**Hand-over note: self-driving floor scrubber-dryer**

The customer is a specialist maker of cleaning machines and sells through dealers to shopping centres, halls and stations. Night staff are short, so the machine must clean by itself. Someone must also be able to stand on it and drive it to a new area or through a crowd. They plan 300 a year. It is a middle-priced machine: cost matters, but a machine standing idle costs the dealer more.

**Where it works**
- Indoors, on wet floors with detergent, from 5 to 35 °C.
- Through door openings of 800 mm. No longer than 1,400 mm and no higher than 1,450 mm.
- Turns round in a 1,700 mm aisle without backing up.
- At most 220 kg with batteries and without water, for the dealers' tail lifts.
- Climbs 6% ramps with a full tank and a driver.

**What it does**
- Scrubs a path of at least 450 mm and picks the water up again, in bends too.
- Carries 40 litres of clean water and can take all of it back.
- Cleans for two hours on a charge, from the 36 V chargers that dealers stock.
- Carries a 90 kg driver at 5 km/h or more. The step is no higher than 150 mm.

**Safety**
- If it touches someone ahead at its creep speed of 0.2 m/s, it stops before anything rigid reaches them. A touch at a front corner stops it too.
- Emergency stops are in reach of the driver and of people beside the machine. One failed contact must not defeat them.

**Service**
- Dealers work with hand tools. Batteries come out without lifting a tank.
- An arm must reach into the dirty-water tank to clean it.

**The maker**
- A sheet-metal and assembly shop. This volume won't pay for large steel moulds, and their plastics supplier can't hold metal inserts in a mould.

**Design reasoning**

**What the ramp and the driver ask**

I aim for 195 kg dry. With 50 kg of water and a 90 kg driver, 335 kg moves. A 6% ramp takes 335 × 9.81 × 0.06 = 197 N, and rolling at 2% takes 66 N more. On a 200 mm wheel that is 263 × 0.1 = 26 N m. The drive gives 24 N m continuously and 50 N m at peak, so a ramp is a short overload. At 875°/s the wheel runs at 1.53 m/s, or 5.5 km/h.

**One steered wheel in front**

Two driven rear wheels would turn on the spot, but they need two gearboxes and brakes, and a hand wheel could then steer only through electronics. I use one driven, steered front wheel, with the hand wheel coupled to it by a column and a universal joint.

It steers 85° each way on a wheelbase of 860 mm, so the turning centre lies 860 / tan 85° = 75 mm off the centre line. The outer guide roller sweeps a radius of 1,091 mm. With about 427 mm on the other side, a half turn takes some 1,520 mm.

Scrubbing on the spot needs about 0.8 × 1,500 N × 0.012 m = 14 N m. The 10 N m gearmotor gives 10 × 38/13 = 29 N m through its chain, less losses; I rate it at 27. It has no brake, so the driver can overpower it, but must turn its gearing too.

The fork is 10 mm S355 with one cheek, which leaves the other side open for changing the wheel. Below its bend it is 90 mm wide. With 1,500 N on the wheel and 500 N sideways at the floor it sees (1,500 × 63 + 500 × 190) / (90 × 10² / 6) = 126 MPa there, of 355. The C45 spindle runs in two taper roller bearings, with a shaft seal below against spray.

**Batteries in the middle, driver low**

Three 12 V, 80 Ah sealed lead batteries suit the dealers' chargers. They are 210 mm high, so under the driver they would break the 150 mm step limit. They stand in a bay inside the clean-water tank instead. The dirty-water tank stands above it on four steel stays, and its belly hangs into the bay, so water stays near the middle of the wheelbase as it changes tanks.

The platform's top is at 120 mm, and its mat makes the step 125 mm. The platform is 5 mm steel across 382 mm, and 900 N in its middle give 900 × 382 / 4 / (300 × 5² / 6) = 69 MPa, of 235. Each rear wheel has a stub axle, welded to the side plate and to the platform's underside. With 1,200 N on a wheel and 400 N sideways at its tread, the 20 mm journal sees (1,200 × 25 + 400 × 100) / 785 = 89 MPa. Its shoulder is drawn sharp, which can more than double that; before release it needs a fillet that clears the bearing's corner, and a fatigue sum.

**Scrubbing and picking up in bends**

One 510 mm disc covers the path with one motor. With about 14 kg on the bristles it needs 14 × 9.81 × 0.5 × 0.2 = 14 N m; the motor gives 18 N m at 180 rpm.

A squeegee behind the platform would lie where the driver steps on, and add at least 100 mm of length. Mine wraps the rear of the brush and swings 30° each way on a ball bearing round the brush's axis, so it follows the wet track. Slots open to the rear let it slide out by hand or break away when it snags.

Parallel links lift the deck 40 mm off the floor. With deck and squeegee at an estimated 21 kg, the actuator pulls 206 × 174 / 70 = 512 N as the brush leaves the floor, of its 750 N. Its eye is a slot, so the lowered brush presses only by weight.

**Stopping at a touch**

The bumper shell floats on rubber mounts. It moves 3 mm to a safety edge, which opens after 2 mm more and has 17 mm of overtravel. From 0.2 m/s the filled machine needs 245 × 0.2² / (2 × 500) = 0.0098 m at the drive's peak push of 500 N. The other 7 mm allow 36 ms. But a hit also drops the contactor, so the drive loses its supply and the slower brake must stop the machine.

From full speed the same sum gives 0.57 m, which no bumper can offer. Sonars, cameras and lidar must slow the machine first.

At each front corner a sprung arm carries a roller that runs along walls. A sensor opens when the arm is pushed back. At the end of its 45° the rearward push reaches 12 / (0.134 × cos 41.5°) = 120 N.

**Water, air and wiring**

A 470 W vacuum motor draws air from the dirty-water tank through a float shut-off. Incoming water drops its litter in a basket under the lid. The suction hose is a stretch hose, because deck and squeegee both move.

Both stop buttons and the charging socket's interlock lie in two channels. One feeds the main contactor and the lifts, the other enables the motor drivers. The lifts' supply also passes a relay on the control board, which the second channel holds; on one channel alone, a single failed contact could leave them live. The safety edge carries the contactor coil's current, so a cut lead also stops the machine, except in reverse, when the direction switch bridges the edge. The wheel drive's cable hangs in a free loop between frame and fork.

**Parts for three hundred machines**

- Tanks and hood are rotomoulded HDPE, since large blow moulds would not pay. Walls are 6 mm in the clean tank and 7 mm in the dirty one, which must bear the vacuum; how far it bends in at the motor's sealed 12 kPa is to be worked out before its mould is ordered. Brass M6 inserts are melted into closed bosses afterwards. Mouldings scatter by about 0.5% and 0.8 mm: at the clean tank's screws, 284 mm from their middle, that is 2.2 mm. M6 screws in 11 mm holes allow 2.5 mm.
- Bumper, fascia, rear cover and brush shroud are vacuum-formed ABS, with draft and round edges. The rear cover's edge stands 2 mm off the tank, since I allow 1 mm for its trimming and 0.8 mm for the tank's face. At 0.5 mm some covers would have to be trimmed again by hand.
- The frame is laser-cut S235, mostly 5 mm. Tabs in slots place the plates for welding.
- Bearing housings are turned aluminium. Small awkward fittings are sintered PA12, which needs no tool. Only the filler cap, tank lid and camera bezel get small injection moulds.
- Motors, actuators, wheels, bearings, sensors and drivers are bought.

**Building it and opening it again**

The welded frame gets its wheels, then steering, chain and column. The clean tank is screwed down, and the finished upper tank is lowered over the column. Deck and squeegee follow from below, then plumbing, fascia, batteries, electrics and bumper.

For a battery change, two knobs free the rear cover. The suction hose stands behind the pack, so it is pulled off its nozzle and laid aside. The pack is then unplugged and unscrewed, and slides out on two strips below the electronics plate. It weighs over 72 kg and comes out about 150 mm above the mat, so every dealer gets a stand with the first machine. This is a trough of 3 mm steel, 600 mm long and level with the strips. Its front end hooks over the platform's upturned front edge, since a foot on the mat would crush the pedals' cables, and its rear foot stands on the floor. The pack slides onto it, and the batteries are lifted off singly.

**Check against the brief**

- Door 800 mm: met, 690 mm wide, and 352 mm from the centre line with the squeegee swung.
- Length and height: met, 1,252 and 1,308 mm as drawn; the deeper edge makes the length at least 1,285 mm.
- Aisle 1,700 mm: met, about 1,520 mm.
- Mass 220 kg: met on the estimate of 195 kg.
- Ramp: met on torque; grip on a wet ramp is to be tested.
- Path 450 mm: met, 510 mm. Pick-up in bends: to be tested.
- Water: estimated at 47 litres clean and 50 litres dirty; to be tested on moulded tanks.
- Two hours: missed with every motor at its rating. 1,400 W × 2 h = 2,800 Wh of a nominal 2,880 Wh, and lead gives less at that rate. Ordinary floors are to be tested. At about 70% of nominal, lead for the full load would take 1,400 × 2 / 36 / 0.7 = 111 Ah and add 3 × 31 × 24 / 80 = 28 kg, more than the 25 kg left under the mass limit. So I must choose lithium iron phosphate batteries of the same size, with 3 × 12.8 V × 100 Ah = 3,840 Wh; whether the dealers' chargers suit them must be checked.
- 36 V charging: met on voltage; whether the dealers' plugs fit the socket is to be tested.
- Driver, speed and step: met, with 90 kg, 5.5 km/h and 125 mm. Hand steering effort is to be tested.
- Touch ahead at 0.2 m/s: missed. A touch drops the contactor, so only the brake acts, and for that I estimate 0.12 m/s; to be tested. The safety edge needs 17 × (0.2 / 0.12)² = 47 mm of overtravel, say 50, and mounts that let the shell follow; this adds at least 33 mm to the length. Before the edge is ordered, the brake's stopping distance on a wet floor must be measured, as 50 mm leaves little room for a wrong estimate.
- Corner touch: to be tested.
- Emergency stops: met for wheel, steering, brush, vacuum and lifts, with two buttons and two channels. The buttons stand on top of the rear cover, in front of the driver, 0.9 m high and about 120 mm in from the wheel guards' outer sides, so people beside the machine reach them too.
- Cleaning by itself: to be tested with its software.
- Wet surroundings, 5 to 35 °C: to be tested, with the dealers' detergents on stressed ABS and HDPE, which they can crack.
- Service: met for the batteries, with hex keys, spanners and the stand that every dealer gets. The dirty tank's mouth of 256 × 100 mm takes a forearm once basket and shut-off are out; whether a hand reaches the front corners is to be tested.
- Price: not costed.

One weak spot remains. The suction hose must stretch from an estimated 740 to 875 mm over all positions, and its pull on the squeegee is to be tested.

**A bumper that stops too late, and what else is not yet drawn**

The model that follows still lacks the deeper edge, the lithium batteries and the fillet on the stub axles. All three hold up its release; the batteries do so because the present ones fall short of two hours at full load. The stand is a dealer's tool and no part of the machine.

design.py (build123d, millimetres) builds the pieces and their assembly, and ends with product, the parts list, where each made piece names the folder of its shop programs. Its other words: bodies: what moves as one, the first standing still; joins: how the copies of a body hold; joints: a tree, each at 0 in the pose drawn; stops: copies that meet at the end of a range; loops: pins that close a linkage; couples: gears, screws, belts and cables; rolls: how it runs on the floor; cables: drawn only; order: each copy with the way it comes from, and how far; show: about six seconds of the product at work; along: threaded on before the wire is fixed; carries: the load of its use; yearly: how many are made in a year; spec: the ratings, loads, sizes and flows of such a product; drives: what moves each axis; tools: tool points with their payload. Part 1 of 6:

FILE: design.py
"""Stand-on autonomous scrubber dryer. It faces -y; the origin is on the floor under the steering axis."""

import math
from functools import cache

from build123d import *

# ---- Body: one skin over both tanks. Rows of half plans (x, y) by height, from the nose back
SKIN = {
    250: [(0, -108), (88, -92), (150, -50), (186, 6), (213, 90), (240, 200), (281, 450), (286, 850)],
    400: [(0, -112), (90, -96), (157, -54), (198, 6), (228, 90), (252, 200), (279, 450), (283, 850)],
    550: [(0, -96), (90, -84), (160, -50), (205, 8), (237, 90), (256, 200), (273, 450), (278, 850)],
    700: [(0, -72), (90, -66), (160, -42), (201, 12), (230, 90), (246, 200), (264, 450), (270, 850)],
    850: [(0, -55), (88, -50), (156, -28), (190, 20), (210, 92), (224, 200), (247, 450), (253, 850)],
    1000: [(0, -45), (84, -40), (148, -18), (178, 26), (194, 94), (204, 200), (220, 450), (226, 850)],
    1150: [(0, -40), (76, -35), (132, -12), (158, 30), (170, 96), (177, 200), (185, 450), (190, 850)],
}
TANK_WALL, RECOVERY_WALL, TANK_EDGE, GATHER = 6, 7, 10, 0.1  # walls (the recovery tank bears the vacuum); radius of the outer edges; share of a thick wall that its corners gather
FLOOR_Z = 270  # top of the frame, where solution tank and batteries stand
REAR_Y, REAR_LEAN = 772, 9  # the body's rear face: its foot and its lean
SEAM_FRONT, SEAM_KNEE = (-22, 701), (150, 710)  # (y, z) of the seam between the tanks
SEAM_Y, SEAM_Z, SEAM_RISE, SEAM_GAP = 400, 832, 15, 3  # its rear slope: start and angle. The seam is open, and takes up the mouldings' scatter
BAY_HALF, BAY_NOSE, BAY_FRONT_Y, BAY_TAPER, BAY_LEAN = 185, 60, -74, 240, 15  # bay for steering gear and batteries
BAY_RIBS, BAY_RIB_R, BAY_RIB_OFF, PULL_LEAN = (430, 570), (32, 28), 6, 8.7  # flutes stiffen the bay's walls: y at their feet, radius at foot and head. They lean as the mould opens
FILLER_AT, FILLER_AXIS, FILLER_D, MOUTH_D = (-210, 86, 660), (-0.4, -0.2, 0.9), 150, 90
SPOUT = [(14, -160, 10), (70, -24, 20), (70, 0, 10)]  # half section (r, z, radius)
SCOOP_AT, SCOOP_AXIS, SCOOP_R = (-244, 84, 715), (0.52, 0, -0.85), 80
BADGE, BADGE_Y, BADGE_DEEP = [(74, 452, 8), (84, 552, 8)], -62, 5  # field in the nose: half outline (x, z, radius)
EMBLEM_Z, EMBLEM_W, EMBLEM_H, EMBLEM_T = 508, 74, 80, 3
PANEL = [(262, 484, 25), (555, 545, 25), (528, 805, 20), (236, 680, 25)]  # sunk side panel (y, z, radius)
PANEL_X, PANEL_DEEP, PANEL_TUCK = 228, 1, 1.4  # it sinks in toward its foot by that angle
GROOVE, GROOVE_AHEAD, GROOVE_R = [(288, 320), (262, 860)], 64, 28  # hose grooves: (x, z) of foot and head, distance from the rear face
FLUTE = [(189, -66, 360), (189, -60, 450), (197, -51, 571), (206, -30, 701), (227, 29, 808), (240, 136, 884), (249, 288, 935), (258, 428, 958)]  # its centre line
FLUTE_R, FLUTE_STEPS = 30, 12  # a shallow flute runs up each side of the nose, and back along the shoulder
SHOULDER = [(85, 900, 300), (180, 1008, 90), (374, 1012, 14), (376, 1140, 22), (500, 1082, 150), (565, 1030, 60), (668, 1002, 40)]  # (y, z, radius)
SHOULDER_END = 684
SADDLE_HALF, SADDLE_Z = 160, 985  # channel between the shoulders, in which the hood sits
EAR_POCKET, EAR_AT, EAR_AXIS = [(0, 0, 8), (108, 0, 6), (0, 68, 6)], (209, 420, 1016), (1, -0.04, 0.22)  # a shallow field
LID_Y, MANHOLE, LID_LAP, LID_WALL = 593, (256, 100, 28), 14, 3  # the recovery tank's mouth takes an arm
BELLY_PLAN = [(66, 64, 24), (182, 322, 60), (182, 654, 20)]  # half plan of the recovery tank's belly, which hangs in the bay
BELLY_TOP, BELLY_DRAFT, BELLY_ROOT, BELLY_NOTCH = 930, 1, 7, (-18, 62, 572)  # notch for the suction hose: from x, to x, front
SHELF_FALL, SUMP_Y, SUMP_Z = [(64, 690), (384, 682)], 420, 590  # the belly's floor falls (y, z) toward the sump behind it
SUMP_FALL = [(485, SUMP_Z), (550, 595)]  # the sump's floor falls toward the drain. Both floors are level over the stays
SHELF_Z, SUMP_REAR_Z = SHELF_FALL[1][1], SUMP_FALL[1][1]
RIB_Y, RIB_L, RIB_DEEP, RIB_R = 486, 270, 15, 34  # stiffens the saddle against the vacuum
COLUMN_TILT, JOINT_Z, TUNNEL_D = 30, 410, 60  # steering column, its universal joint, its way through the recovery tank
TUNNEL = {680: (142, 256), 1010: (256, 374)}  # that way's front and rear by height
STANDPIPE_D, VACUUM_AT, VACUUM_PCD, SUCTION_AT = 40, (-70, 315), 176, (22, 220)  # (x, y) on the shelf; (x, along) on the seam's slope
STAY_X, STAY_Y, STAY_AF = 150, (398, 610), 14  # four stays carry the recovery tank and tie it to the frame
TANK_SCREWS = [(211, 280), (211, 660)]  # (x, y) on each side
LOOSE_HOLE, PANEL_LOOSE_HOLE, STAY_HOLE, HOOD_LOOSE_HOLE = 11, 10, 9, 9  # M6 screws into mouldings stand in oversize holes, for a scatter of 0.5% and 0.8 more
WIDE_WASHER, HEAVY_WASHER = (18, 1.6), (17, 3)  # ISO 7093 and DIN 7349 bridge those holes
INSERT_D, INSERT_L, INSERT_KNURL = 10, 12.7, 10.5  # heat-set inserts: their hole, length and knurl. They sit in closed bosses, and pierce no wall
POCKET_L, POCKET_END, BOSS_ROOT, PORT_D = 17, 4, 0.8, 27  # the bosses' pockets with their domed ends, and holes in the tanks
PORT_FLANGE, NPT_D, NPT_PITCH, NPT_L = 3, 21.3, 1.81, 13  # welded ports with a 1/2 NPT taper thread
OUTLET_AT, DRAIN_AT, DRAIN_D, DRAIN_HOSE = (-244, 345), (146, 460), 32, 38
LOW_SWITCH_AT, FULL_SWITCH_AT, FULL_Z = (492, 320), (95, 355), 904  # FULL_Z: the level at which the switch stops the robot
GAUGE_FOOT, GAUGE_CLIP, HOOK_AT = 15, 440, 532  # along the grooves
GAUGE_PAD, GAUGE_RISE = (25, 8), 12  # flat pad for the level hose's port: radius, height; the elbow's tail over the port
CLIP_SCREW, HOOK_SCREW, GAUGE_OFF, DRAIN_OFF = 32, -48, 15, 35  # their screws; the hoses over the grooves' floors
HOOK_SPAN, CUFF_D, CUFF_L = (-16, 30), 44, 132  # the drain hose ends in a cuff, above the highest level

# ---- Hood, fascia and sensors
HOOD_WALL, HOOD_EDGE, HOOD_HALF, BAND_HALF = 4, 9, 158, 114  # the band carries the fascia
HOOD_TOP = [(-62, 660, 0), (-48, 1030, 130), (160, 1098, 400), (382, 1143, 25)]  # (y, z, radius)
HOOD_FLANK = [(-52, 660, 0), (-6, 1004, 90), (165, 1060, 360), (382, 1106, 25)]
HOOD_Z, HOOD_REAR_Y = 704, 522
HOOD_SCREWS = [(68, 205), (68, 270)]  # (x, y) on each side
COMPUTER_FOOT = 2  # the computer's flange lies under these screws, and is ordered with the hood's oversize holes
HATCH_TILT, HATCH = 45, [(86, 522, 14), (86, 1010, 14)]  # service opening under the fascia
PAD_AT, PAD_RISE, PAD_X, PAD_SIZE = (128, 1087), 10, 145, (50, 226, 44)  # hand rests on the hood's upper edges
PANEL_HOLE, BUTTON_X, BUTTON_V, SCREEN_V, SCREEN = 22.5, 82, 104, 108, (100, 56)  # console
COLLAR, COLLAR_WALL, COLLAR_SPAN = (106, 58, 16), 2, 88  # oval cover round the column, under the hand wheel
FASCIA_WALL, FASCIA_HALF, FASCIA_DRAW, FASCIA_ENDS = 3, 110, 30, ((-62, 706), (350, 1140))
FASCIA_SCREW_X, FASCIA_SCREWS = 101, [(-60, 718), (-33, 995), (110, 1081), (330, 1132)]  # (y, z)
BROW_Y, BROW_DEEP = -106, 62
BROW_BASE, BROW_FACE = [(104, 795), (102, 947)], [(74, 843), (88, 924)]  # half outlines (x, z)
SLOT_Z, SLOT_W, SLOT_H = 897, 156, 32
CAMERA, CAMERA_V, CAMERA_SPAN, WAY_D = (84, 20, 15), -8, 45, 12  # depth cameras in the niche and under the brow; hole for a lead
SEAT_SCREW, SEAT_WAY_V = (16, 32), 42  # the lidar's seat on the niche
NICHE_AT, NICHE_UP, NICHE_HALF = (-24, 992), 22, [(40, -34, 6), (58, 0, 6), (48, 52, 6)]
LIDAR_AT, LIDAR_TILT, LIDAR_D, LIDAR_H = (-13, 1047), 30, 68, 38
HUMP_AT, HUMP_RISE, HUMP_HIGH = (40, 1046), 16, 48
HUMP_BASE, HUMP_TOP = [(76, 0), (50, 250)], [(8, 64), (6, 100)]

# ---- Bumper and rear cover
BUMPER_WALL, BUMPER_Y, BUMPER_BOW, BUMPER_Z, BUMPER_TOP, BUMPER_SLOPE = 4, -172, 950, 175, 308, 27
BUMPER_CREASE, BUMPER_LEAN, BUMPER_CORNER = 243, 3, 40  # above this crease its front leans back; radius of its corners
BUMPER_PLAN = [(166, -215), (289, -92, 25), (302, 140)]  # half plan behind the bow
BUMPER_FLANK, BUMPER_DRAFT = [(335, 140), (335, 215), (230, 455)], 3  # half front view; it opens to the rear by the draft
HORN_Y, HORN_R, HORN_Z, HORN_X = 108, 250, 428, 165  # the horns wrap the tank from HORN_X back, clear of it by the bumper's stroke
BUMPER_END = [(62, 165), (112, 280, 120), (92, 370, 90), (34, 438)]  # its rear edge (y, z, radius)
NOTCH = [(HORN_X, 470), (HORN_X, 372, 12), (0, 322, 500)]  # between the horns (x, z, radius)
RECESS_DEEP, SONAR_Z, SONAR_PITCH, SONAR_D = 8, 269, 26, 18
POD_X, LAMP_X, LAMP_Z, LAMP_SPAN, CORNER_ALONG, FLANK_ALONG = 181, 196, 214, 60, 136, 95
POD = [(32, 256, 3), (26, 283, 9), (-26, 283, 9), (-32, 256, 3)]  # floors of the recesses (across, z, radius)
OUTER_POD = [(-38, 256, 3), (85, 256, 3), (85, 283, 3), (-26, 283, 7)]
CORNER_POD = [(26, 256, 3), (26, 283, 3), (-50, 283, 3), (-50, 256, 3)]
LAMP_FIELD = [(52, 201, 3), (42, 227, 3), (-42, 227, 3), (-52, 201, 3)]
COVER_WALL, COVER_EDGE, COVER_HALF, COVER_OUT, COVER_GAP = 3, 22, (246, 222), 118, 2  # COVER_GAP takes up the scatter of trimmed edge and tank
COVER_SIDE = [(2, -30), (14, 96, 40), (200, COVER_OUT, 400), (490, COVER_OUT, 200), (620, 78, 26), (640, -30)]  # (up, out, radius); it ends in a ledge
COVER_KNOB, COVER_PLUG, VENTS = (180, 420), (-120, 290), (4, 140, 8, 16, 240)  # vents, below the electrics: count, length, width, pitch, middle
COVER_STOP, COVER_SEAL = (165, 42), (380, 18, 12)  # stop buttons on the ledge (across, out), and the foam between ledge and recovery tank
PANEL_SCREWS = [(212, 310), (207, 580)]  # electronics panel on the rear face (across, up)

# ---- Frame, welded from laser-cut plate
PLATE, BEND_R, THICK = 5, 5, 8  # THICK: plate for stops and for the bumper's bar
SEAT_PRESS, CUP_PRESS = 0.006, 0.03  # on the radius of seats in aluminium, for ball bearings and for taper cups
UNDER_Z = FLOOR_Z - PLATE
SIDE_X, SIDE_FRONT_Y, FRONT_Y, CROSS_Y, RISER_Y, TAIL_Y = 191, -45, -100, 152, 775, 1080
FLOOR_PLAN = [(150, FRONT_Y - 6, 10), (204, -50, 10), (204, 120, 50), (225, 220, 50), (225, RISER_Y + PLATE, 5)]  # half plan
HOSE_NOTCH, TRIM = [(183, RISER_Y + PLATE), (183, 690, 10), (150, 690, 30), (85, 721, 30)], (340, 5, 2)  # the suction hose swings in it; its rubber edge: span, lap, wall
TAB, TAB_PLAY, SIDE_TABS, MEMBER_TAB = (20, 4.5), 0.3, (190, 560), 110  # tabs stand in slots and place the plates for welding
SIDE_PLATE = [(SIDE_FRONT_Y, UNDER_Z), (SIDE_FRONT_Y, 31, 20), (9, 31, 20), (14, 150, 40), (70, 215, 40), (640, 215, 60), (770, 125, 40), (820, 62, 30), (900, 62, 30),
              (960, 105, 40), (TAIL_Y, 105, 6), (TAIL_Y, 150, 20), (880, UNDER_Z, 60)]  # (y, z, radius)
FRONT_HALF, CROSS_Z, PLATFORM_Z = 150, 225, 120
GUSSET = [(100, CROSS_Z, 10), (56, 140), (40, 140), (40, CROSS_Z)]  # two legs of the cross member brace the deck's lugs sideways (x, z, radius)
WHEEL_GUARD, WHEEL_GUARD_W, WHEEL_GUARD_T = [(750, 145), (757, 238), (850, 238)], 88, 3  # ahead of each rear wheel and over it (y, z)
GROMMET_D, FRONT_WAY, DECK_WAYS, SIDE_WAY = 25, (104, 76), [(-160, 450), (160, 350)], (548, 238)  # cable ways: (x, y) on each side; right and left; (y, z)
GLAND_AT, RISER_WAY = (-132, 120), (-170, 180)  # for the wheel drive's cable (x, y), and the pedals' (x, z)
HOSE_WAY_D, EXHAUST_WAY, DRAIN_WAY = 50, (160, 267), (160, 460)  # these hoses pass beside the batteries' way out
CLIP_Y, CLIP_Z, CLIP_LEG, FORK_CLIP = (385, 290), 222, 14, (34, 180)  # cable clips inside the right and left side plate, and on the fork (y, z)
AXLE_Y, AXLE_D, AXLE_X, JOURNAL_D = 860, 30, 130, 20  # stub axles
WHEEL_D, TREAD, REAR_TREAD, REAR_HUB_X = 200, 48, 50, 232
AXLE_Z = WHEEL_D / 2
MAT_T, MAT_HALF, MAT_Y, PEDAL_AT, PEDAL, PEDAL_SPAN = 5, 185, (792, 1076), (90, 900), (70, 120), 104
BAR_Z, BAR_EDGE = 176, [(150, -200), (276, -74, 15), (280, 52, 8)]  # the steel plate behind the bumper's lower edge, welded to front member and side plates; half of its outer edge
BAR_REAR = [(158, FRONT_Y + PLATE, 10), (178, -75, 10), (178, -10)]  # half of its rear edge, round the fork
# The shell floats on four rubber mounts, and can give 22: after 3 it meets a safety edge on the bar, which opens after 2 more and has 17 of overtravel.
STRIP_L, STRIP_DEEP, STRIP_H, STRIP_FOOT, STRIP_GAP = 380, 28, 12, 12, 3
BUMPER_BLOCK, BLOCK_ALONG, BLOCK_REACH, BUMPER_MOUNT = (40, 25, 40), (32, 125), 30, (40, 15)  # blocks in the flanks, their places, their mounts from the wall; a mount's height and stud

# ---- Front corners
TIP_X, TIP_Y, TIP_Z, TIP_D, TIP_TREAD, TIP_BOX, TIP_SLEEVE = 146, -18, 45, 50, 30, (75, 150), (12, 1.5)  # anti-tip wheel, its bracket and its sleeve
TIP_EYE = (173, 100, 9)  # hole in the bracket's face: x, z, diameter
ARM_Z, ARM_L, ARM_LEAD, ARM_W, ARM_BOSS_R, ARM_PCD = 120, 134, 3.5, 26, 26, 34  # a guide arm's top, its length, its angle ahead; its width and root
PIVOT_AT, PIVOT_D, PIVOT_PEG, ARM_SWING = (150, -110), 45, (15, 6), 45  # the peg: radius and diameter
ARM_SENSOR_AT, ARM_SENSOR_L, ARM_SENSOR_GAP = (55, 22), 70, 2  # along and behind the arm; over it
GUIDE_D, GUIDE_Z, GUIDE_H, CAN_D, CAN_H = 98, 66, 34, 66, 40
CAN_PCD, CAN_BORE, TARGET_D, KNURL_D = 46, 34, 14, 8

# ---- Steering
HEAD_Z, HEAD_H, HEAD_D, HEAD_FLANGE, HEAD_PCD, HEAD_SPAN = 253, 77, 76, 110, 94, 65  # housing; HEAD_SPAN: over the seal and both bearings
TAPER, SEAL_W, SEAL_ROOM = (30, 55, 17), 7, 8  # bearing 32006; under it a shaft seal DIN 3760, 40 x 55 x 7
FORK_Z, FORK_T, FORK_R, FORK_HALF, CHEEK_X, CHEEK_R, FORK_PCD = 220, 10, 20, 45, -58, 76, 54
TAIL_R, TAIL_HALF, STEER, STOP_X, STOP_Y, STOP_W, STOP_Z, STOP_PAD = 115, 10, 85, 92, -2, 30, 208, 3
SPINDLE_FLANGE, FLANGE_H, COLLAR_D, CENTRE_HOLE, COLUMN_D, COLUMN_L, NUT_H = 70, 15, 40, 3.5, 16, 866, 7
YOKE_D, YOKE_L, YOKE_GAP, YOKE_PIN, WHEEL_PIN, PIN_D = 32, 52, 24, 38, 858, 5  # universal joint DIN 808; cross pins along the column. The hand wheel stands 7 clear of its bearing, for the mouldings' scatter
CHAIN_PITCH, ROLLER_D, BIG_TEETH, SMALL_TEETH, CHAIN_LINKS, MOTOR_Y = 9.525, 6.35, 38, 13, 52, 120.2  # chain 06B
MOTOR_PCD, MOTOR_PILOT, MOTOR_SHIFT, MOTOR_SHAFT, KEY, ENCODER_PCD = 45, 25, 4, 12, (4, 18, 2.5), 66  # key DIN 6885: side, length, depth in the shaft
MOTOR_PLATE, MOTOR_WAY, TENSION_SCREWS = (120, 60), 56, (90, 24)  # the motor's plate slides on the frame; its screws lie clear of the chain
GUARD_T, GUARD_Z, GUARD_X, GUARD_LIP, GUARD_END = 2, 225, 68, 16, 22  # the chain's guards; GUARD_END: from their ends to their screws
CHAIN_GUARD, NOSE_GUARD = (0, CROSS_Y - 1), (FRONT_Y + 9, -10)  # from y to y, behind and ahead of the stops
DRIVE_D, DRIVE_PCD, HUB_PCD, WEB_X, WEB_T = 146, 132, 52, 10, 8  # the rim is dished, so that the gearbox lies inside it
DRIVE_L, DRIVE_GEAR, DRIVE_MOTOR, DRIVE_BRAKE = 30, (132, 26), (112, 36), (90, 36)  # the housing runs from the cheek to the wheel; diameter and length of gearbox, of the motor's tail and of the brake
HAND_WHEEL_D, RIM_D, RIM_ALONG, BLOCK = 325, 27, 935, (82, 96, 46)

# ---- Lifts: two like parallelograms, drawn raised
LINK_L, LINK_SPAN, LINK_R, LUG_X, LUG_LOW, LUG_R, LINK_PIN = 150, 70, 12, 40, 20, 13, 10
WEB_L, WEB_RISE, BUSH_D, EYE_W, EYE_SLOT, SPACER, PIN_PLAY = 50, 23, 12, 20, 16, (15, 2), 0.05
ACTUATORS = [(157, 25), (151, 20)]  # of deck and squeegee: between the pins when closed, and stroke. Each runs from end switch to end switch
DECK_PIN_Y, SQUEEGEE_PIN_Y, SQUEEGEE_SAG = 170, 512, 4  # the deck's pins stand so far ahead that the rod's eye clears the brush motor over its whole slot
DECK_RISE = (LINK_L ** 2 + LINK_SPAN ** 2 - ACTUATORS[0][0] ** 2) / (2 * LINK_SPAN)

# ---- Brush deck
BRUSH_Y, BRUSH_D, BRUSH_Z, BRISTLE_H, DISC_T = 415, 510, 40, 36, 16
SHROUD_D, SHROUD_WALL, SHROUD_Z, SHROUD_FOOT, SHROUD_FLAT, SHROUD_RIM, SHROUD_HOLE, SHROUD_PCD = 526, 3, 109, 78, 145, 102, 104, 136
DECK_Z, DECK_R, DECK_HALF, DECK_PILOT, DECK_PCD = 141, 70, 54, 60, 76
BOSS_D, BOSS_H, SWING_Z, SWING_BORE, SWING_R, NOTCH_R, SWING, DOWEL_R, DOWEL = 150, 8, 120, 110, 88, 74, 30, 80, (10, 26)
SWING_BEARING, SWING_SHOULDER, SWING_HOUSING, SWING_PCD = (90, 115, 13), 97, (142, 14.5), 130  # the squeegee swings on a ball bearing 6818; its housing's diameter and height
HUB_D, HUB_T, HUB_H, HUB_FLOOR, HUB_BOSS, HUB_SPIGOT, BRUSH_SHAFT, DRIVE_PIN_R, HUB_PIN_Z, BARB_AT = 100, 8, 34, 5, 36, 18, 20, 38, 104, (-110, -55)
MAGNET_D, MAGNET_R, BRUSH_PLATE_T = 20, 34, 2  # two magnets hold the brush

# ---- Squeegee, about the brush's axis
BEAM_R, BEAM_ARC, BEAM_Z, BEAM_T, BLADE_T, STRAP_T = (286, 332), 82, 66, 20, 3, 2
STRAP_SCREWS, NOTCH_PITCH, BLADE_NOTCH, BLADE_SET = (18, 45, 72), 10, (6, 10), 4  # angles; a worn blade is set lower by BLADE_SET
END_ROLLER_AT, END_ROLLER_D, ROLLER_W, SUPPORT_D, SUPPORT_AT = (314, 78), 76, 19.6, 63, (310, -10)  # (radius, angle); (x, y). The blades bend by 4.5 before the wheels carry
SEAL_SCREW_R = 298  # flaps close the channel's ends
POST_AT, POST_D, POST_WALL, POST_H, NOZZLE_D, NOZZLE_BORE, NOZZLE_H = (64, 302), 20, 5, 30, 38, 34, 45
CARRIER_SLOT, CUFF_GRIP = 13, 30  # behind the knobs; of the suction hose's cuff on the nozzle
NOZZLE_LEAN, NOZZLE_CUFF_D = 12, 50  # the nozzle leans back, and aims the hose at the frame's notch

# ---- Batteries, vacuum motor and electrics
BATTERY, BATTERY_Y, BATTERY_PITCH, TERMINAL_X, TRAY_T, TRAY_H, ROD_Y, ROD_L, HOLDER_W = (260, 168, 210), 440, 168.4, 100, 2, 30, (174, 706), 230, 30
BATTERY_STOP, TRAY_PAD = (160, 28.6), (500, 24, 5)  # foam pads take up the scatter of the batteries' width
GLIDE, GLIDE_X, TRAY_Y = (24, 552, 3), 55, (160, 690)  # the pack is built in its tray, and slides in on two strips
PLUG, PLUG_Y, PLUG_SCREWS, PLUG_POLE, BOOT_Z = (37, 81, 16), 575, (-30, -11), 9, 7  # the pack's plug on the holder; height of the leads in their boots
STANDPIPE_L, STANDPIPE_OUT, INLET_L, INLET_OUT, STANDPIPE_WALL, MOUNT_H = 92, 8, 58, 26, 3.7, 20  # OUT: below the tank's wall
ELBOW_R, ELBOW_SOCKET, BASKET, BASKET_TOP, BASKET_WALL, BASKET_SLOTS = 24, 14, (86, 70, 64), 26, 2.5, (9, 3, 7.5)  # the inlet turns into a basket; its slots: count, width, pitch
AIR_BEND, AIR_TURN, AIR_PIPE_L = 60, 58, 285  # from the standpipe a pipe rises to the tank's mouth: its bend, its way from +x, its length
CAGE_OFF, CAGE_TOP, CAGE_H, BALL_D, BALL_SEAT = 54, 18, 78, 44, 32  # the float ball's cage hangs at its end, under the lid and behind the inlet's jet
INLET_D, INLET_H, VACUUM_GASKET_T, HORN = 80, 11.5, 12, (48, -95, 40)  # the inlet's collar squeezes the foam by 30%; mouth of the exhaust
BACKPLATE_T, UNIT_FOOT, COVER_POST_D = 5, 3.5, 14
UNITS = {"Traction driver": ((130, 84, 46), (-130, 525)), "Cleaning driver": ((130, 84, 46), (130, 525)), "Steering driver": ((80, 56, 30), (0, 515)), "Branch fuse box": ((150, 44, 44), (0, 412)),
         "Converter": ((84, 50, 28), (-148, 342)), "Fuse box": ((64, 44, 34), (25, 335)), "Contactor": ((50, 44, 52), (-55, 335))}  # size, place on the back plate
BOARD, BOARD_AT, BOARD_HOLES, STANDOFF_H = (114, 92, 1.6), (133, 344), (106, 50), 8
RELAY, RELAY_PINS = (29, 13, 34), (20, 7.5, 1.6)  # the lifts' relay in its socket, in the middle of the board; its pins' pitches and diameter
BACKPLATE_WAYS = [(-130, 450), (16, 458), (134, 450), (122, 412), (156, 420), (-155, 400)]
PLUG_ROW = 38
PLUGS = {**{name: (u, -PLUG_ROW) for name, u in (("Encoder", -46), ("Bumper", -24), ("Pedals", -1.5), ("Squeegee", 11), ("Water", 24), ("Deck", 38))},
         **{name: (u, PLUG_ROW) for name, u in (("Supply", -45), ("Drivers", -32.5), ("Coil", -21), ("Floats", -10), ("Console", 10), ("Stop", 34))}}  # on the control board
PUMP_AT, PUMP, VALVE_AT, VALVE = (470, 239), (76, 40, 54), (604, 239), (36, 40, 54)  # (y, z) on the right side plate, and size
PLUMBING_DROP, PORT_OFF = 14, 45  # their screws under, and their ports off the plate
VALVE_DROP = 36  # the valve's outlet lies under its inlet and looks forward, so the hose stays out of the squeegee's swing
CAP_H, CAP_WALL, GASKET_T = 20, 3, 5
BEZEL, BEZEL_T, BEZEL_WALL, BEZEL_DEEP, STEREO = [(72, 848, 4), (85, 921, 4)], 2, 2.2, 40, (130, 22, 18)

MIN = (Align.CENTER, Align.CENTER, Align.MIN)
MAX = (Align.CENTER, Align.CENTER, Align.MAX)
X, Y, Z = Vector(1, 0, 0), Vector(0, 1, 0), Vector(0, 0, 1)
SIDES = (-1, 1)
TAP, FINE, REAM = "tap", "fine", "ream"
PITCH = {3: 0.5, 4: 0.7, 5: 0.8, 6: 1, 8: 1.25, 12: 1.5, 16: 1.5, 20: 1.5, 22: 1.5, 24: 1.5, 30: 1.5}
FINE_PITCH = 1  # of the barrels of proximity sensors, IEC 60947-5-2


def tap_sizes(d, kind=TAP):
    """The pitch of a thread, and its drill."""
    pitch = FINE_PITCH if kind == FINE else PITCH[d]
    return pitch, round(d - pitch + 0.01, 1)


def sin(degrees):
    return math.sin(math.radians(degrees))


def cos(degrees):
    return math.cos(math.radians(degrees))


def tan(degrees):
    return math.tan(math.radians(degrees))


def at(origin, axis=Z, across=None):
    """A place whose z lies along axis, and whose x lies along across."""
    return Location(Plane(origin, x_dir=across, z_dir=axis))


def outline(corners, inset=0):
    """A face through corners (u, v) or (u, v, radius), with all its edges moved in by inset."""
    points = [Vector(c[0], c[1]) for c in corners]
    sense = math.copysign(1, sum(a.cross(b).Z for a, b in zip(points, points[1:] + points[:1])))
    edges, ends = [], []
    for k, point in enumerate(points):
        before, after = (point - points[k - 1]).normalized(), (points[(k + 1) % len(points)] - point).normalized()
        point += Z.cross(before + after) * (sense * inset / (1 + before.dot(after)))
        turn = math.atan2(before.cross(after).Z, before.dot(after))
        radius = corners[k][2] - math.copysign(1, turn) * sense * inset if corners[k][2:] and corners[k][2] else 0
        run = max(radius, 0) * math.tan(abs(turn) / 2)
        ends.append((point - before * run, point + after * run))
        if run:
            edges.append(Edge.make_tangent_arc(ends[-1][0], before, ends[-1][1]))
    edges += [Edge.make_line(a[1], b[0]) for a, b in zip(ends, ends[1:] + ends[:1]) if (a[1] - b[0]).length > 1e-6]
    face = Face(Wire(edges))
    return face if face.normal_at().Z > 0 else -face


def mirrored(half):
    """The corners of a symmetric outline, from those of its +u half."""
    return [*half, *((-c[0], *c[1:]) for c in half[::-1] if c[0])]


def prism(corners, plane, start, end, inset=0, edge=0):
    """An outline drawn out from start to end along the plane's normal, shrunk all round by inset."""
    with BuildPart() as block:
        with BuildSketch(plane.offset(start + inset)):
            add(outline(corners, inset))
        extrude(amount=end - start - 2 * inset)
        if edge:
            ends = block.edges().group_by(Axis(plane.origin, plane.z_dir))
            fillet(ends[0] + ends[-1], edge - inset)
    return block.part


def dish(corners, plane, slope, grow=0, high=40):
    """A cutter whose floor is the outline in the plane, and whose walls open at slope degrees from the floor."""
    with BuildPart() as cutter:
        for rise in (0, high):
            spread = rise / tan(slope)
            with BuildSketch(plane.offset(rise - grow)):
                add(outline([(u, v, r - spread) for u, v, r in corners], -grow * tan(slope / 2) - spread))
        loft(ruled=True)
    return cutter.part


def frustum(plane, base, top, high):
    with BuildPart() as block:
        for corners, rise in ((base, 0), (top, high)):
            with BuildSketch(plane.offset(rise)):
                add(outline(corners))
        loft(ruled=True)
    return block.part


def puck(plane, profile, inset=0):
    """A body of revolution about the plane's normal, from its half section (r, z, radius), shrunk by inset."""
    with BuildPart() as body:
        with BuildSketch(Plane.XZ):
            add(outline(mirrored(profile), inset))
            split(bisect_by=Plane.YZ)
        revolve(axis=Axis.Z)
    return body.part.moved(Location(plane))


def grown(core, amount):
    """A convex core with a layer all round, which rounds its edges."""
    with BuildPart() as body:
        add(core)
        offset(amount=amount, kind=Kind.ARC)
    return body.part


def bores(holes):
    """Cutters for holes (mouth, diameter, depth) that go in against the mouth's z. TAP or FINE after the depth: threaded so far, over a deeper pilot."""
    cutters = []
    for mouth, d, depth, *kind in holes:
        section = [(0, 2), (d / 2, 2), (d / 2, -depth), (0, -depth)]
        if kind in ([TAP], [FINE]) and d <= 12:
            pitch, drill = tap_sizes(d, *kind)
            core, floor = drill / 2, -depth - 2.5 * pitch
            section[3:] = [(core, -depth), (core, floor), (0, floor - core * tan(31))]
        cutters.append(turned(section).moved(mouth))
    return cutters


def chamfered(corners):
    """The points of an outline whose corners (u, v, size) are chamfered."""
    points = []
    for k, (u, v, *size) in enumerate(corners):
        ways = [(Vector(*corners[j % len(corners)][:2]) - Vector(u, v)).normalized() for j in (k - 1, k + 1)]
        points += [(u + way.X * size[0], v + way.Y * size[0]) for way in ways] if size else [(u, v)]
    return points


def turned(section):
    """A body of revolution about z, from its half section (r, z) or (r, z, chamfer)."""
    return Solid.revolve(Plane.XZ * outline(chamfered(section)), 360, Axis.Z)


def slab(w, h, r=0, u=0, v=0):
    """The corners of a rectangle about (u, v)."""
    return [(u + a * w / 2, v + b * h / 2, r) for a, b in ((1, -1), (1, 1), (-1, 1), (-1, -1))]


def creases(part, least=25):
    """The edges of a part at which its faces meet at more than that angle."""
    normals = {}
    for face in part.faces():
        for edge in face.edges():
            if edge.length > 1e-3:
                normals.setdefault(edge, []).append(face.normal_at(edge.position_at(0.5)))
    return [edge for edge, pair in normals.items() if len(pair) == 2 and pair[0].get_angle(pair[1]) > least]


# ---------------------------------------------------------------- tanks

REAR = Plane((0, REAR_Y, FLOOR_Z), x_dir=-X, z_dir=(0, cos(REAR_LEAN), sin(REAR_LEAN)))  # the rear face; its y runs up
SLOPE = Plane((0, SEAM_Y, SEAM_Z), x_dir=X, z_dir=(0, -sin(SEAM_RISE), cos(SEAM_RISE)))  # the seam's rear slope
COLUMN = Plane((0, 0, JOINT_Z), x_dir=X, z_dir=(0, sin(COLUMN_TILT), cos(COLUMN_TILT)))
FILLER = Plane(FILLER_AT, x_dir=Y.cross(Vector(FILLER_AXIS)), z_dir=FILLER_AXIS)
LID = Plane((0, LID_Y, SADDLE_Z))
SHELF = Plane((0, *SHELF_FALL[0]), x_dir=X, z_dir=X.cross(Vector(0, *SHELF_FALL[1]) - Vector(0, *SHELF_FALL[0])))
EMBLEM = Plane((0, -90, EMBLEM_Z), x_dir=X, z_dir=(0, -cos(7), sin(7)))  # flat in the nose's field


@cache
def skin(inset=0):
    """The lofted body, moved in by inset square to its surface."""
    steps, rows, wires = 40, [], []
    for z, half in SKIN.items():
        curve = Edge.make_spline([(-x, y, z) for x, y in half[:0:-1]] + [(x, y, z) for x, y in half])
        rows.append([(curve.position_at(k / steps), curve.tangent_at(k / steps)) for k in range(steps + 1)])
    for i, row in enumerate(rows):
        below, above, points = rows[max(i - 1, 0)], rows[min(i + 1, len(rows) - 1)], []
        for k, (point, way) in enumerate(row):
            inward, up = Z.cross(way), above[k][0] - below[k][0]
            points.append(point + inward * inset * math.hypot(1, up.dot(inward) / up.Z))
        wires.append(Wire([Edge.make_spline(points, parameters=list(range(steps + 1))), Edge.make_line(points[-1], points[0])]))
    return Solid.make_loft(wires)


SEAM_END = REAR_Y - tan(REAR_LEAN) * (SEAM_Z + (REAR_Y - SEAM_Y) * tan(SEAM_RISE) - FLOOR_Z) / (1 + tan(REAR_LEAN) * tan(SEAM_RISE))  # where it meets the rear face


def seam_z(y):
    return SEAM_Z + (y - SEAM_Y) * tan(SEAM_RISE)


def seam_front_z(y):
    (y0, z0), (y1, z1) = SEAM_FRONT, SEAM_KNEE
    return z0 + (y - y0) * (z1 - z0) / (y1 - y0)


BAY = Plane((0, BAY_FRONT_Y, FLOOR_Z), x_dir=X, z_dir=(0, sin(BAY_LEAN), cos(BAY_LEAN)))
BAY_PLAN = mirrored([(BAY_NOSE, 0, 30), (BAY_HALF, BAY_TAPER, 40), (BAY_HALF, 1000)])


def bay(grow=0):
    """Room for steering gear, batteries and vacuum motor; its nose leans back with the column."""
    return prism(BAY_PLAN, BAY, -100, 950, -grow)


def bay_ribs(grow=0):
    """The cutters for the flutes in the bay's walls."""
    foot, head = (radius + grow for radius in BAY_RIB_R)
    return [Solid.make_cone(foot, head, 700, Plane((side * (BAY_HALF - BAY_RIB_OFF), y, FLOOR_Z), x_dir=-X * side, z_dir=(0, -sin(PULL_LEAN), cos(PULL_LEAN))).offset(-30)) for y in BAY_RIBS for side in SIDES]


def on_shelf(x, y):
    """The point of the belly's falling floor at (x, y)."""
    return Vector(x, y, SHELF.origin.Z + (y - SHELF.origin.Y) * SHELF.y_dir.Z / SHELF.y_dir.Y)


def sunk(corners, plane, floor, w):
    """Cutter for a field in the skin, with sloping edges, down to the solid floor."""
    with BuildPart() as cutter:
        add(dish(corners, plane, 42, w, 70))
        add(floor, mode=Mode.SUBTRACT)
        fillet(cutter.faces().filter_by(GeomType.BSPLINE).sort_by(SortBy.AREA)[-1].edges(), 2 + w)
    return cutter.part


def groove(side):
    """The hose groove on that side: z runs up its axis, x points out of it."""
    foot, head = (Vector(side * x, REAR_Y - (z - FLOOR_Z) * tan(REAR_LEAN) - GROOVE_AHEAD, z) for x, z in GROOVE)
    up = (head - foot).normalized()
    return Plane(foot, x_dir=X * side - up * up.X * side, z_dir=up)


def groove_floor(side, along):
    """A place on the groove's floor: z points out, y up."""
    plane = groove(side)
    return at(plane.from_local_coords((-GROOVE_R, 0, along)), plane.x_dir, plane.y_dir)


def flutes(w):
    with BuildPart() as cutter:
        with BuildLine() as path:
            Spline(*FLUTE)
        for k in range(FLUTE_STEPS + 1):
            way = path.line % (k / FLUTE_STEPS)
            with BuildSketch(Plane(path.line @ (k / FLUTE_STEPS), x_dir=X - way * way.X, z_dir=way)):
                Circle(FLUTE_R + w)
        loft()
    return [cutter.part, cutter.part.mirror(Plane.YZ)]


def pockets(spots, w, fill=BOSS_ROOT, gather=2 * GATHER):
    """Pins stand in the mould for the inserts: the wall closes over each as a blind boss, and on a flat it fills the root."""
    r = INSERT_D / 2 + w
    root = [(r, -w - fill), (r + fill + 0.3, 0.3 - w), (r + fill + 0.3, 1)] if w and fill else [(r, 1)]
    return [puck(Plane(spot), [(r, -POCKET_L - w, POCKET_END + (1 - gather) * w), *root]) for spot in spots]


def belly(w):
    """The part of the recovery tank that hangs in the bay."""
    (left, right, front), rear = BELLY_NOTCH, BELLY_PLAN[-1][1]
    notch = [(right, rear, 20), (right, front, 30), (left, front, 30), (left, rear, 20)]
    floor = [(0, on_shelf(0, 0).Z), (*SHELF_FALL[1], 300), (SUMP_Y, SHELF_Z, 6), (SUMP_Y + 6, SUMP_Z, 20), *((*spot, 300) for spot in SUMP_FALL), (700, SUMP_REAR_Z), (700, 1000), (0, 1000)]
    top = [(0, SEAM_KNEE[1] + 20), (SEAM_KNEE[0], SEAM_KNEE[1] + 40), (SEAM_Y, SEAM_Z + 30), (700, BELLY_TOP + 10), (700, 0), (0, 0)]  # inside the tank
    with BuildPart() as body:
        with BuildSketch(Plane.XY.offset(BELLY_TOP)):
            add(outline([*BELLY_PLAN, *notch, *mirrored(BELLY_PLAN)[len(BELLY_PLAN):]], w))
        extrude(amount=SUMP_Z - 10 - BELLY_TOP, taper=BELLY_DRAFT)
        add(prism(floor, Plane.YZ, -300, 300, w), mode=Mode.INTERSECT)
        fillet([edge for edge in creases(body.part) if edge.center().Z < SEAM_Z], TANK_EDGE - (1 - GATHER) * w)
        add(prism(top, Plane.YZ, -300, 300), mode=Mode.INTERSECT)
    return body.part


@cache
def solution_body(w=0):
    """The solution tank as a solid, shrunk by w: its outside or, with the wall, its room."""
    seam = [(-200, seam_front_z(-200), 0), (*SEAM_KNEE, 150), (SEAM_Y, SEAM_Z, 400), (SEAM_END, seam_z(SEAM_END), 22)]
    side = [*((y + SEAM_GAP * tan(REAR_LEAN), z - SEAM_GAP, radius) for y, z, radius in seam), (REAR_Y, FLOOR_Z, 22), (-200, FLOOR_Z)]
    edge = TANK_EDGE - (1 - GATHER) * w
    with BuildPart() as body:
        add(skin(w))
        add(prism(side, Plane.YZ, -400, 400, w), mode=Mode.INTERSECT)
        fillet(creases(body.part), edge)
        add(bay(w), mode=Mode.SUBTRACT)
        fillet(creases(body.part), edge)
        add(bay_ribs(w), mode=Mode.SUBTRACT)
        with Locations(*(groove(way).offset(300) for way in SIDES)):
            Cylinder(GROOVE_R + w, 800, mode=Mode.SUBTRACT)
        add(puck(FILLER, [(FILLER_D / 2 + 8, -18, 8), (FILLER_D / 2 + 50, 110)], -w), mode=Mode.SUBTRACT)  # scoop round the filler
        fillet(creases(body.part), edge - 1)
        add(puck(FILLER, SPOUT, w))
        fillet(creases(body.part), 4 + w)
        add(sunk(mirrored(BADGE), Plane.XZ.offset(-BADGE_Y), skin(BADGE_DEEP + w), w), mode=Mode.SUBTRACT)
        add(dish(slab(EMBLEM_W + 4, EMBLEM_H + 4, 4), EMBLEM, 30, w, 8), mode=Mode.SUBTRACT)
        top = [Vector(PANEL_X + 30, y, z) for y, z, _ in PANEL[2:]]
        panel = sunk(PANEL, Plane.YZ.offset(PANEL_X), skin(PANEL_DEEP + w).rotate(Axis(top[1], top[0] - top[1]), PANEL_TUCK), w)
        add([panel, panel.mirror(Plane.YZ)], mode=Mode.SUBTRACT)
        add([*flutes(w), *pockets([*TANK_FEET, *PANEL_FEET], w), *pockets(GROOVE_FEET, w, 0)], mode=Mode.SUBTRACT)
        add(puck(Plane(groove_floor(-1, GAUGE_FOOT)), [(2 * GAUGE_PAD[0], -20), (2 * GAUGE_PAD[0], -2), (*GAUGE_PAD, TANK_EDGE)], w))
        if w:  # the melt fills the ridge between scoop and flute
            fillet([edge for edge in creases(body.part, 45) if (edge.center() - FILLER.origin).length < FILLER_D], w / 2)
    return body.part


@cache
def recovery_body(w=0):
    """The recovery tank as a solid, shrunk by w."""
    side = [(*SEAM_FRONT, 16), *SHOULDER, (SHOULDER_END, seam_z(SHOULDER_END), 20), (SEAM_Y, SEAM_Z, 340), (*SEAM_KNEE, 180)]
    edge = TANK_EDGE - (1 - GATHER) * w
    with BuildPart() as body:
        add(skin(w))
        add(prism(side, Plane.YZ, -400, 400, w), mode=Mode.INTERSECT)
        fillet(creases(body.part), edge)
        add(prism(mirrored([(SADDLE_HALF, SADDLE_Z, 10), (SADDLE_HALF, 1200)]), Plane.XZ, -800, 0, -w), mode=Mode.SUBTRACT)
        fillet(creases(body.part), edge - 1)
        add(belly(w))
        fillet(creases(body.part), BELLY_ROOT + w)
        for z, (front, rear) in TUNNEL.items():
            with BuildSketch(Plane.XY.offset(z)):
                add(outline(slab(TUNNEL_D, rear - front + w / 6, 16, 0, (front + rear) / 2), -w))
        loft(ruled=True, mode=Mode.SUBTRACT)
        with Locations(Plane(SCOOP_AT, z_dir=SCOOP_AXIS)):
            Cylinder(SCOOP_R + w, 500, mode=Mode.SUBTRACT)  # room for the hand over the filler cap
        add(puck(Plane((0, RIB_Y, SADDLE_Z - RIB_DEEP + RIB_R), z_dir=X), [(RIB_R, end * RIB_L / 2, RIB_R - 2) for end in SIDES], -w), mode=Mode.SUBTRACT)
        fillet(creases(body.part, 35), edge - 2)
        pocket = dish(EAR_POCKET, Plane(EAR_AT, x_dir=Z.cross(Vector(EAR_AXIS)), z_dir=EAR_AXIS), 42, w, 20)
        add([pocket, pocket.mirror(Plane.YZ)], mode=Mode.SUBTRACT)
        add([*flutes(w), *pockets(RECOVERY_POCKETS, w, gather=GATHER)], mode=Mode.SUBTRACT)
    return body.part


TANK_FEET = [at((side * x, y, FLOOR_Z), -Z) for x, y in TANK_SCREWS for side in SIDES]
PANEL_FEET = [Location(REAR) * Pos(side * u, v) for u, v in PANEL_SCREWS for side in SIDES]
STAY_SPOTS = [(side * STAY_X, y) for y in STAY_Y for side in SIDES]
STAY_HEADS = [at((x, y, SHELF_Z if y < SUMP_Y else SUMP_REAR_Z), -Z) for x, y in STAY_SPOTS]
INTAKE, INLET = at(on_shelf(*VACUUM_AT), -SHELF.z_dir, -SHELF.y_dir), at(SLOPE.from_local_coords(SUCTION_AT), -SLOPE.z_dir, X)  # where the air leaves, and where it comes in with the dirty water
VACUUM_FEET = [INTAKE * spot for spot in PolarLocations(VACUUM_PCD / 2, 3)]
HOOD_FEET = [Pos(side * x, y, SADDLE_Z) for x, y in HOOD_SCREWS for side in SIDES]
OUTLET = at((*OUTLET_AT, FLOOR_Z), -Z, Y)
DRAIN = at((*DRAIN_AT, SUMP_Z), -Z, -X)
PORTS = [OUTLET, at((-BAY_HALF, *LOW_SWITCH_AT), X), at(on_shelf(*FULL_SWITCH_AT), -SHELF.z_dir), groove_floor(-1, GAUGE_FOOT) * Pos(0, 0, GAUGE_PAD[1])]  # for the strainer, the float switches and the level hose
CLIP, HOOK = groove_floor(-1, GAUGE_CLIP), groove_floor(1, HOOK_AT)
GROOVE_FEET = CLIP_FOOT, HOOK_FOOT = CLIP * Pos(0, CLIP_SCREW), HOOK * Pos(0, HOOK_SCREW)
SOLUTION_POCKETS, RECOVERY_POCKETS = [*TANK_FEET, *PANEL_FEET, *GROOVE_FEET], [*STAY_HEADS, *VACUUM_FEET, *HOOD_FEET]
SOLUTION_HOLES = [(spot, d, TANK_WALL + 4) for spot, d in ((PORTS[0], PORT_D), (PORTS[1], PORT_D), (PORTS[3], PORT_D), (Location(FILLER), MOUTH_D))]
RECOVERY_HOLES = [(spot, d, RECOVERY_WALL + 4) for spot, d in ((INTAKE, STANDPIPE_D), (INLET, STANDPIPE_D), (DRAIN, DRAIN_D), (PORTS[2], PORT_D))]

def make_solution_tank():
    with BuildPart() as tank:
        add(solution_body())
        add(solution_body(TANK_WALL), mode=Mode.SUBTRACT)
        add(bores(SOLUTION_HOLES), mode=Mode.SUBTRACT)
    return tank.part


def make_recovery_tank():
    with BuildPart() as tank:
        add(recovery_body())
        add(recovery_body(RECOVERY_WALL), mode=Mode.SUBTRACT)
        add(prism(slab(*MANHOLE), LID, -RECOVERY_WALL - 2, 2), mode=Mode.SUBTRACT)
        add(bores(RECOVERY_HOLES), mode=Mode.SUBTRACT)
    return tank.part


# ---------------------------------------------------------------- hood and fascia

CONSOLE = Plane((0, *HOOD_TOP[-1][:2]), x_dir=X, z_dir=COLUMN.z_dir)  # the hood's rear slope; its y runs down to the driver
COLUMN_SEAT = Location(COLUMN.offset(COLUMN.to_local_coords(CONSOLE.origin).Z))
PAD = Plane((0, *PAD_AT), x_dir=X, z_dir=(0, -sin(PAD_RISE), cos(PAD_RISE)))
HATCH_PLANE = Plane((0, 0, 0), x_dir=X, z_dir=(0, -cos(HATCH_TILT), sin(HATCH_TILT)))
FASCIA = Plane((0, 0, 0), x_dir=X, z_dir=(0, -cos(FASCIA_DRAW), sin(FASCIA_DRAW)))  # its z is the way the fascia leaves its tool
BROW = Plane((0, BROW_Y, 0), x_dir=X, z_dir=-Y)
SLOT = BROW.shift_origin((0, BROW_Y, SLOT_Z))
NICHE = Plane((0, *NICHE_AT), x_dir=X, z_dir=(0, -cos(NICHE_UP), sin(NICHE_UP)))
HUMP = Plane((0, *HUMP_AT), x_dir=X, z_dir=(0, -sin(HUMP_RISE), cos(HUMP_RISE)))
BROW_EDGE = FASCIA_WALL + 2
CHIN_TOP, CHIN_FOOT = Vector(0, BROW_Y + BROW_EDGE, BROW_FACE[0][1]), Vector(0, BROW_Y + BROW_DEEP, BROW_BASE[0][1])
CHIN = Plane(CHIN_TOP + (CHIN_FOOT - CHIN_TOP) * 0.3, x_dir=X, z_dir=(CHIN_FOOT - CHIN_TOP).cross(X)).offset(BROW_EDGE)  # the brow's underside
COLUMN_WAY = at((0, (SADDLE_Z - JOINT_Z) * tan(COLUMN_TILT), SADDLE_Z), -Z, X)
BEARING_SPAN = 53


def hood_profile(line):
    top, rear = line[-1], 700
    return [*line, (rear, top[1] - (rear - top[0]) * tan(COLUMN_TILT)), (rear, line[0][1])]


def on_band(x, y, z):
    """The place on the hood's middle band that lies nearest to (y, z)."""
    rim = outline(hood_profile(HOOD_TOP)).outer_wire()
    point = rim.closest_points(Vertex(y, z, 0))[0]
    out = rim.tangent_at(point).cross(Z)
    return at((x, point.X, point.Y), Vector(0, out.X, out.Y) * math.copysign(1, out.Y - out.X), X)


FASCIA_SEATS = [on_band(0, *FASCIA_SCREWS[0]), *(on_band(side * FASCIA_SCREW_X, *spot) for spot in FASCIA_SCREWS for side in SIDES)]
BEARING_FEET = [COLUMN_SEAT * Pos(side * BEARING_SPAN / 2, 0) for side in SIDES]
COLLAR_FEET = [COLUMN_SEAT * Pos(side * COLLAR_SPAN / 2, 0) for side in SIDES]
BUTTONS = [Location(CONSOLE) * Pos(side * BUTTON_X, BUTTON_V) for side in SIDES]
SCREEN_SEAT = Location(CONSOLE) * Pos(0, SCREEN_V)
SCREEN_FEET = [SCREEN_SEAT * Pos(side * (SCREEN[0] / 2 + 1), 0) for side in SIDES]
HOOD_HOLES = [*((spot, 5, 8) for spot in (*FASCIA_SEATS, *SCREEN_FEET, *COLLAR_FEET)), (COLUMN_SEAT, 20, 8), (SCREEN_SEAT, 16, 8),
              *((spot, PANEL_HOLE, 8) for spot in BUTTONS), *((spot * Rot(180, 0, 0), HOOD_LOOSE_HOLE, 8) for spot in HOOD_FEET), (COLUMN_WAY, TUNNEL_D, 8)]
NICHE_FLOOR = Location(NICHE.offset(FASCIA_WALL))
CAMERAS = [NICHE_FLOOR * Pos(0, CAMERA_V), Location(CHIN)]
CAMERA_FEET = [camera * Pos(side * CAMERA_SPAN / 2, 0) for camera in CAMERAS for side in SIDES]
SEAT_FEET, SEAT_WAY = [NICHE_FLOOR * Pos(side * SEAT_SCREW[0], SEAT_SCREW[1]) for side in SIDES], NICHE_FLOOR * Pos(0, SEAT_WAY_V)
FASCIA_HOLES = [*((spot * Pos(0, 0, FASCIA_WALL), 4.5, 7) for spot in FASCIA_SEATS), *((spot, 4.5, 7) for spot in SEAT_FEET),
                *((spot, 3.4, 7) for spot in CAMERA_FEET), *((spot, WAY_D, 7) for spot in (*CAMERAS, SEAT_WAY))]


@cache
def hood_body(w=0):
    """The hood as a solid, shrunk by w. Its underside follows the recovery tank."""
    with BuildPart() as core:
        for x, line in ((HOOD_EDGE - HOOD_HALF, HOOD_FLANK), (-BAND_HALF, HOOD_TOP), (BAND_HALF, HOOD_TOP), (HOOD_HALF - HOOD_EDGE, HOOD_FLANK)):
            with BuildSketch(Plane.YZ.offset(x)):
                add(outline(hood_profile(line), HOOD_EDGE))
        loft(ruled=True)
    seat = [(-200, HOOD_Z), (SEAM_FRONT[0] - 2, HOOD_Z, 12), (SHOULDER[0][0] - 3, SHOULDER[0][1], 300), (155, SADDLE_Z, 12), (HOOD_REAR_Y, SADDLE_Z, 14), (HOOD_REAR_Y, 1300), (-200, 1300)]
    with BuildPart() as body:
        add(grown(core.part, HOOD_EDGE - w))
        add(prism(seat, Plane.YZ, -300, 300, w), mode=Mode.INTERSECT)
        fillet(creases(body.part), HOOD_EDGE - w)
        for side in SIDES:
            add(prism(slab(*PAD_SIZE[:2], 14, side * PAD_X, PAD_SIZE[1] / 2), PAD, -PAD_SIZE[2], 0, w, 11))
        fillet(creases(body.part), 3 + w)
        add(pockets(BEARING_FEET, w), mode=Mode.SUBTRACT)
    return body.part


def make_hood():
    with BuildPart() as hood:
        add(hood_body())
        add(hood_body(HOOD_WALL), mode=Mode.SUBTRACT)
        with BuildPart(mode=Mode.SUBTRACT):
            add(prism(mirrored(HATCH), HATCH_PLANE, 400, 1000))
            add(prism(hood_profile(HOOD_TOP), Plane.YZ, -300, 300, HOOD_WALL + 8), mode=Mode.SUBTRACT)  # through the outer wall only
        add(bores(HOOD_HOLES), mode=Mode.SUBTRACT)
    return hood.part


@cache
def fascia_body(out=0):
    """The solid that the fascia is drawn over, with a layer of out on it."""
    with BuildPart() as body:
        add(prism(hood_profile(HOOD_TOP), Plane.YZ, -BAND_HALF - 25, BAND_HALF + 25, -out, 12))
        add(dish(mirrored(NICHE_HALF), NICHE, 40, -out), mode=Mode.SUBTRACT)
        add(grown(frustum(BROW.offset(-BROW_DEEP), mirrored(BROW_BASE), mirrored(BROW_FACE), BROW_DEEP - BROW_EDGE), BROW_EDGE - FASCIA_WALL + out))
        add(grown(frustum(HUMP, mirrored(HUMP_BASE), mirrored(HUMP_TOP), HUMP_HIGH), 2 + out))
    return body.part


def make_fascia():
    """In the coordinates of its forming tool."""
    low, high = (FASCIA.to_local_coords(Vector(0, *end)).Y for end in FASCIA_ENDS)
    with BuildPart() as fascia:
        add(fascia_body(FASCIA_WALL))
        add(fascia_body(), mode=Mode.SUBTRACT)
        add(prism(slab(2 * FASCIA_HALF, high - low, 0, 0, (low + high) / 2), FASCIA, 230, 800), mode=Mode.INTERSECT)
        split(bisect_by=Plane.XY.offset(HOOD_TOP[0][1] + 10))
        add(prism(slab(SLOT_W, SLOT_H, 4), SLOT, -8, 2), mode=Mode.SUBTRACT)
        add(bores(FASCIA_HOLES), mode=Mode.SUBTRACT)
    with BuildPart() as turned:
        add(FASCIA.to_local_coords(fascia.part))
    return turned.part


# ---------------------------------------------------------------- bumper and rear cover

def bumper_face(x):
    """The plane that touches the bumper's front at x; its y is the height."""
    way = Vector(x, -math.sqrt(BUMPER_BOW ** 2 - x ** 2), 0).normalized()
    return Plane(Y * (BUMPER_Y + BUMPER_BOW) + way * BUMPER_BOW, x_dir=Z.cross(way), z_dir=way)


def facet(k, side, along):
    """The plane of the bumper's corner facet (0) or flank (1), with its origin that far back along it."""
    a, b = (Vector(side * x, y) for x, y, *_ in BUMPER_PLAN[k:k + 2])
    way = (b - a).normalized()
    return Plane(a + way * along, x_dir=way * side, z_dir=way.cross(Z) * side)


SONAR_FLOORS = [*(bumper_face(x).offset(-RECESS_DEEP) for x in (0, -POD_X, POD_X)), *(facet(0, side, CORNER_ALONG).offset(-RECESS_DEEP) for side in SIDES),
                *(facet(1, side, FLANK_ALONG) for side in SIDES)]
SONARS = [Location(floor) * Pos(side * SONAR_PITCH / 2, SONAR_Z) for floor in SONAR_FLOORS for side in SIDES]
LAMPS = [Location(bumper_face(side * LAMP_X).offset(-RECESS_DEEP)) * Pos(0, LAMP_Z) for side in SIDES]
LAMP_FEET = [lamp * Pos(side * LAMP_SPAN / 2, 0) for lamp in LAMPS for side in SIDES]
BUMPER_HOLES = [*((spot, SONAR_D + 0.5, 8) for spot in SONARS), *((spot, 8, 8) for spot in LAMPS), *((spot, 3.4, 8) for spot in LAMP_FEET)]
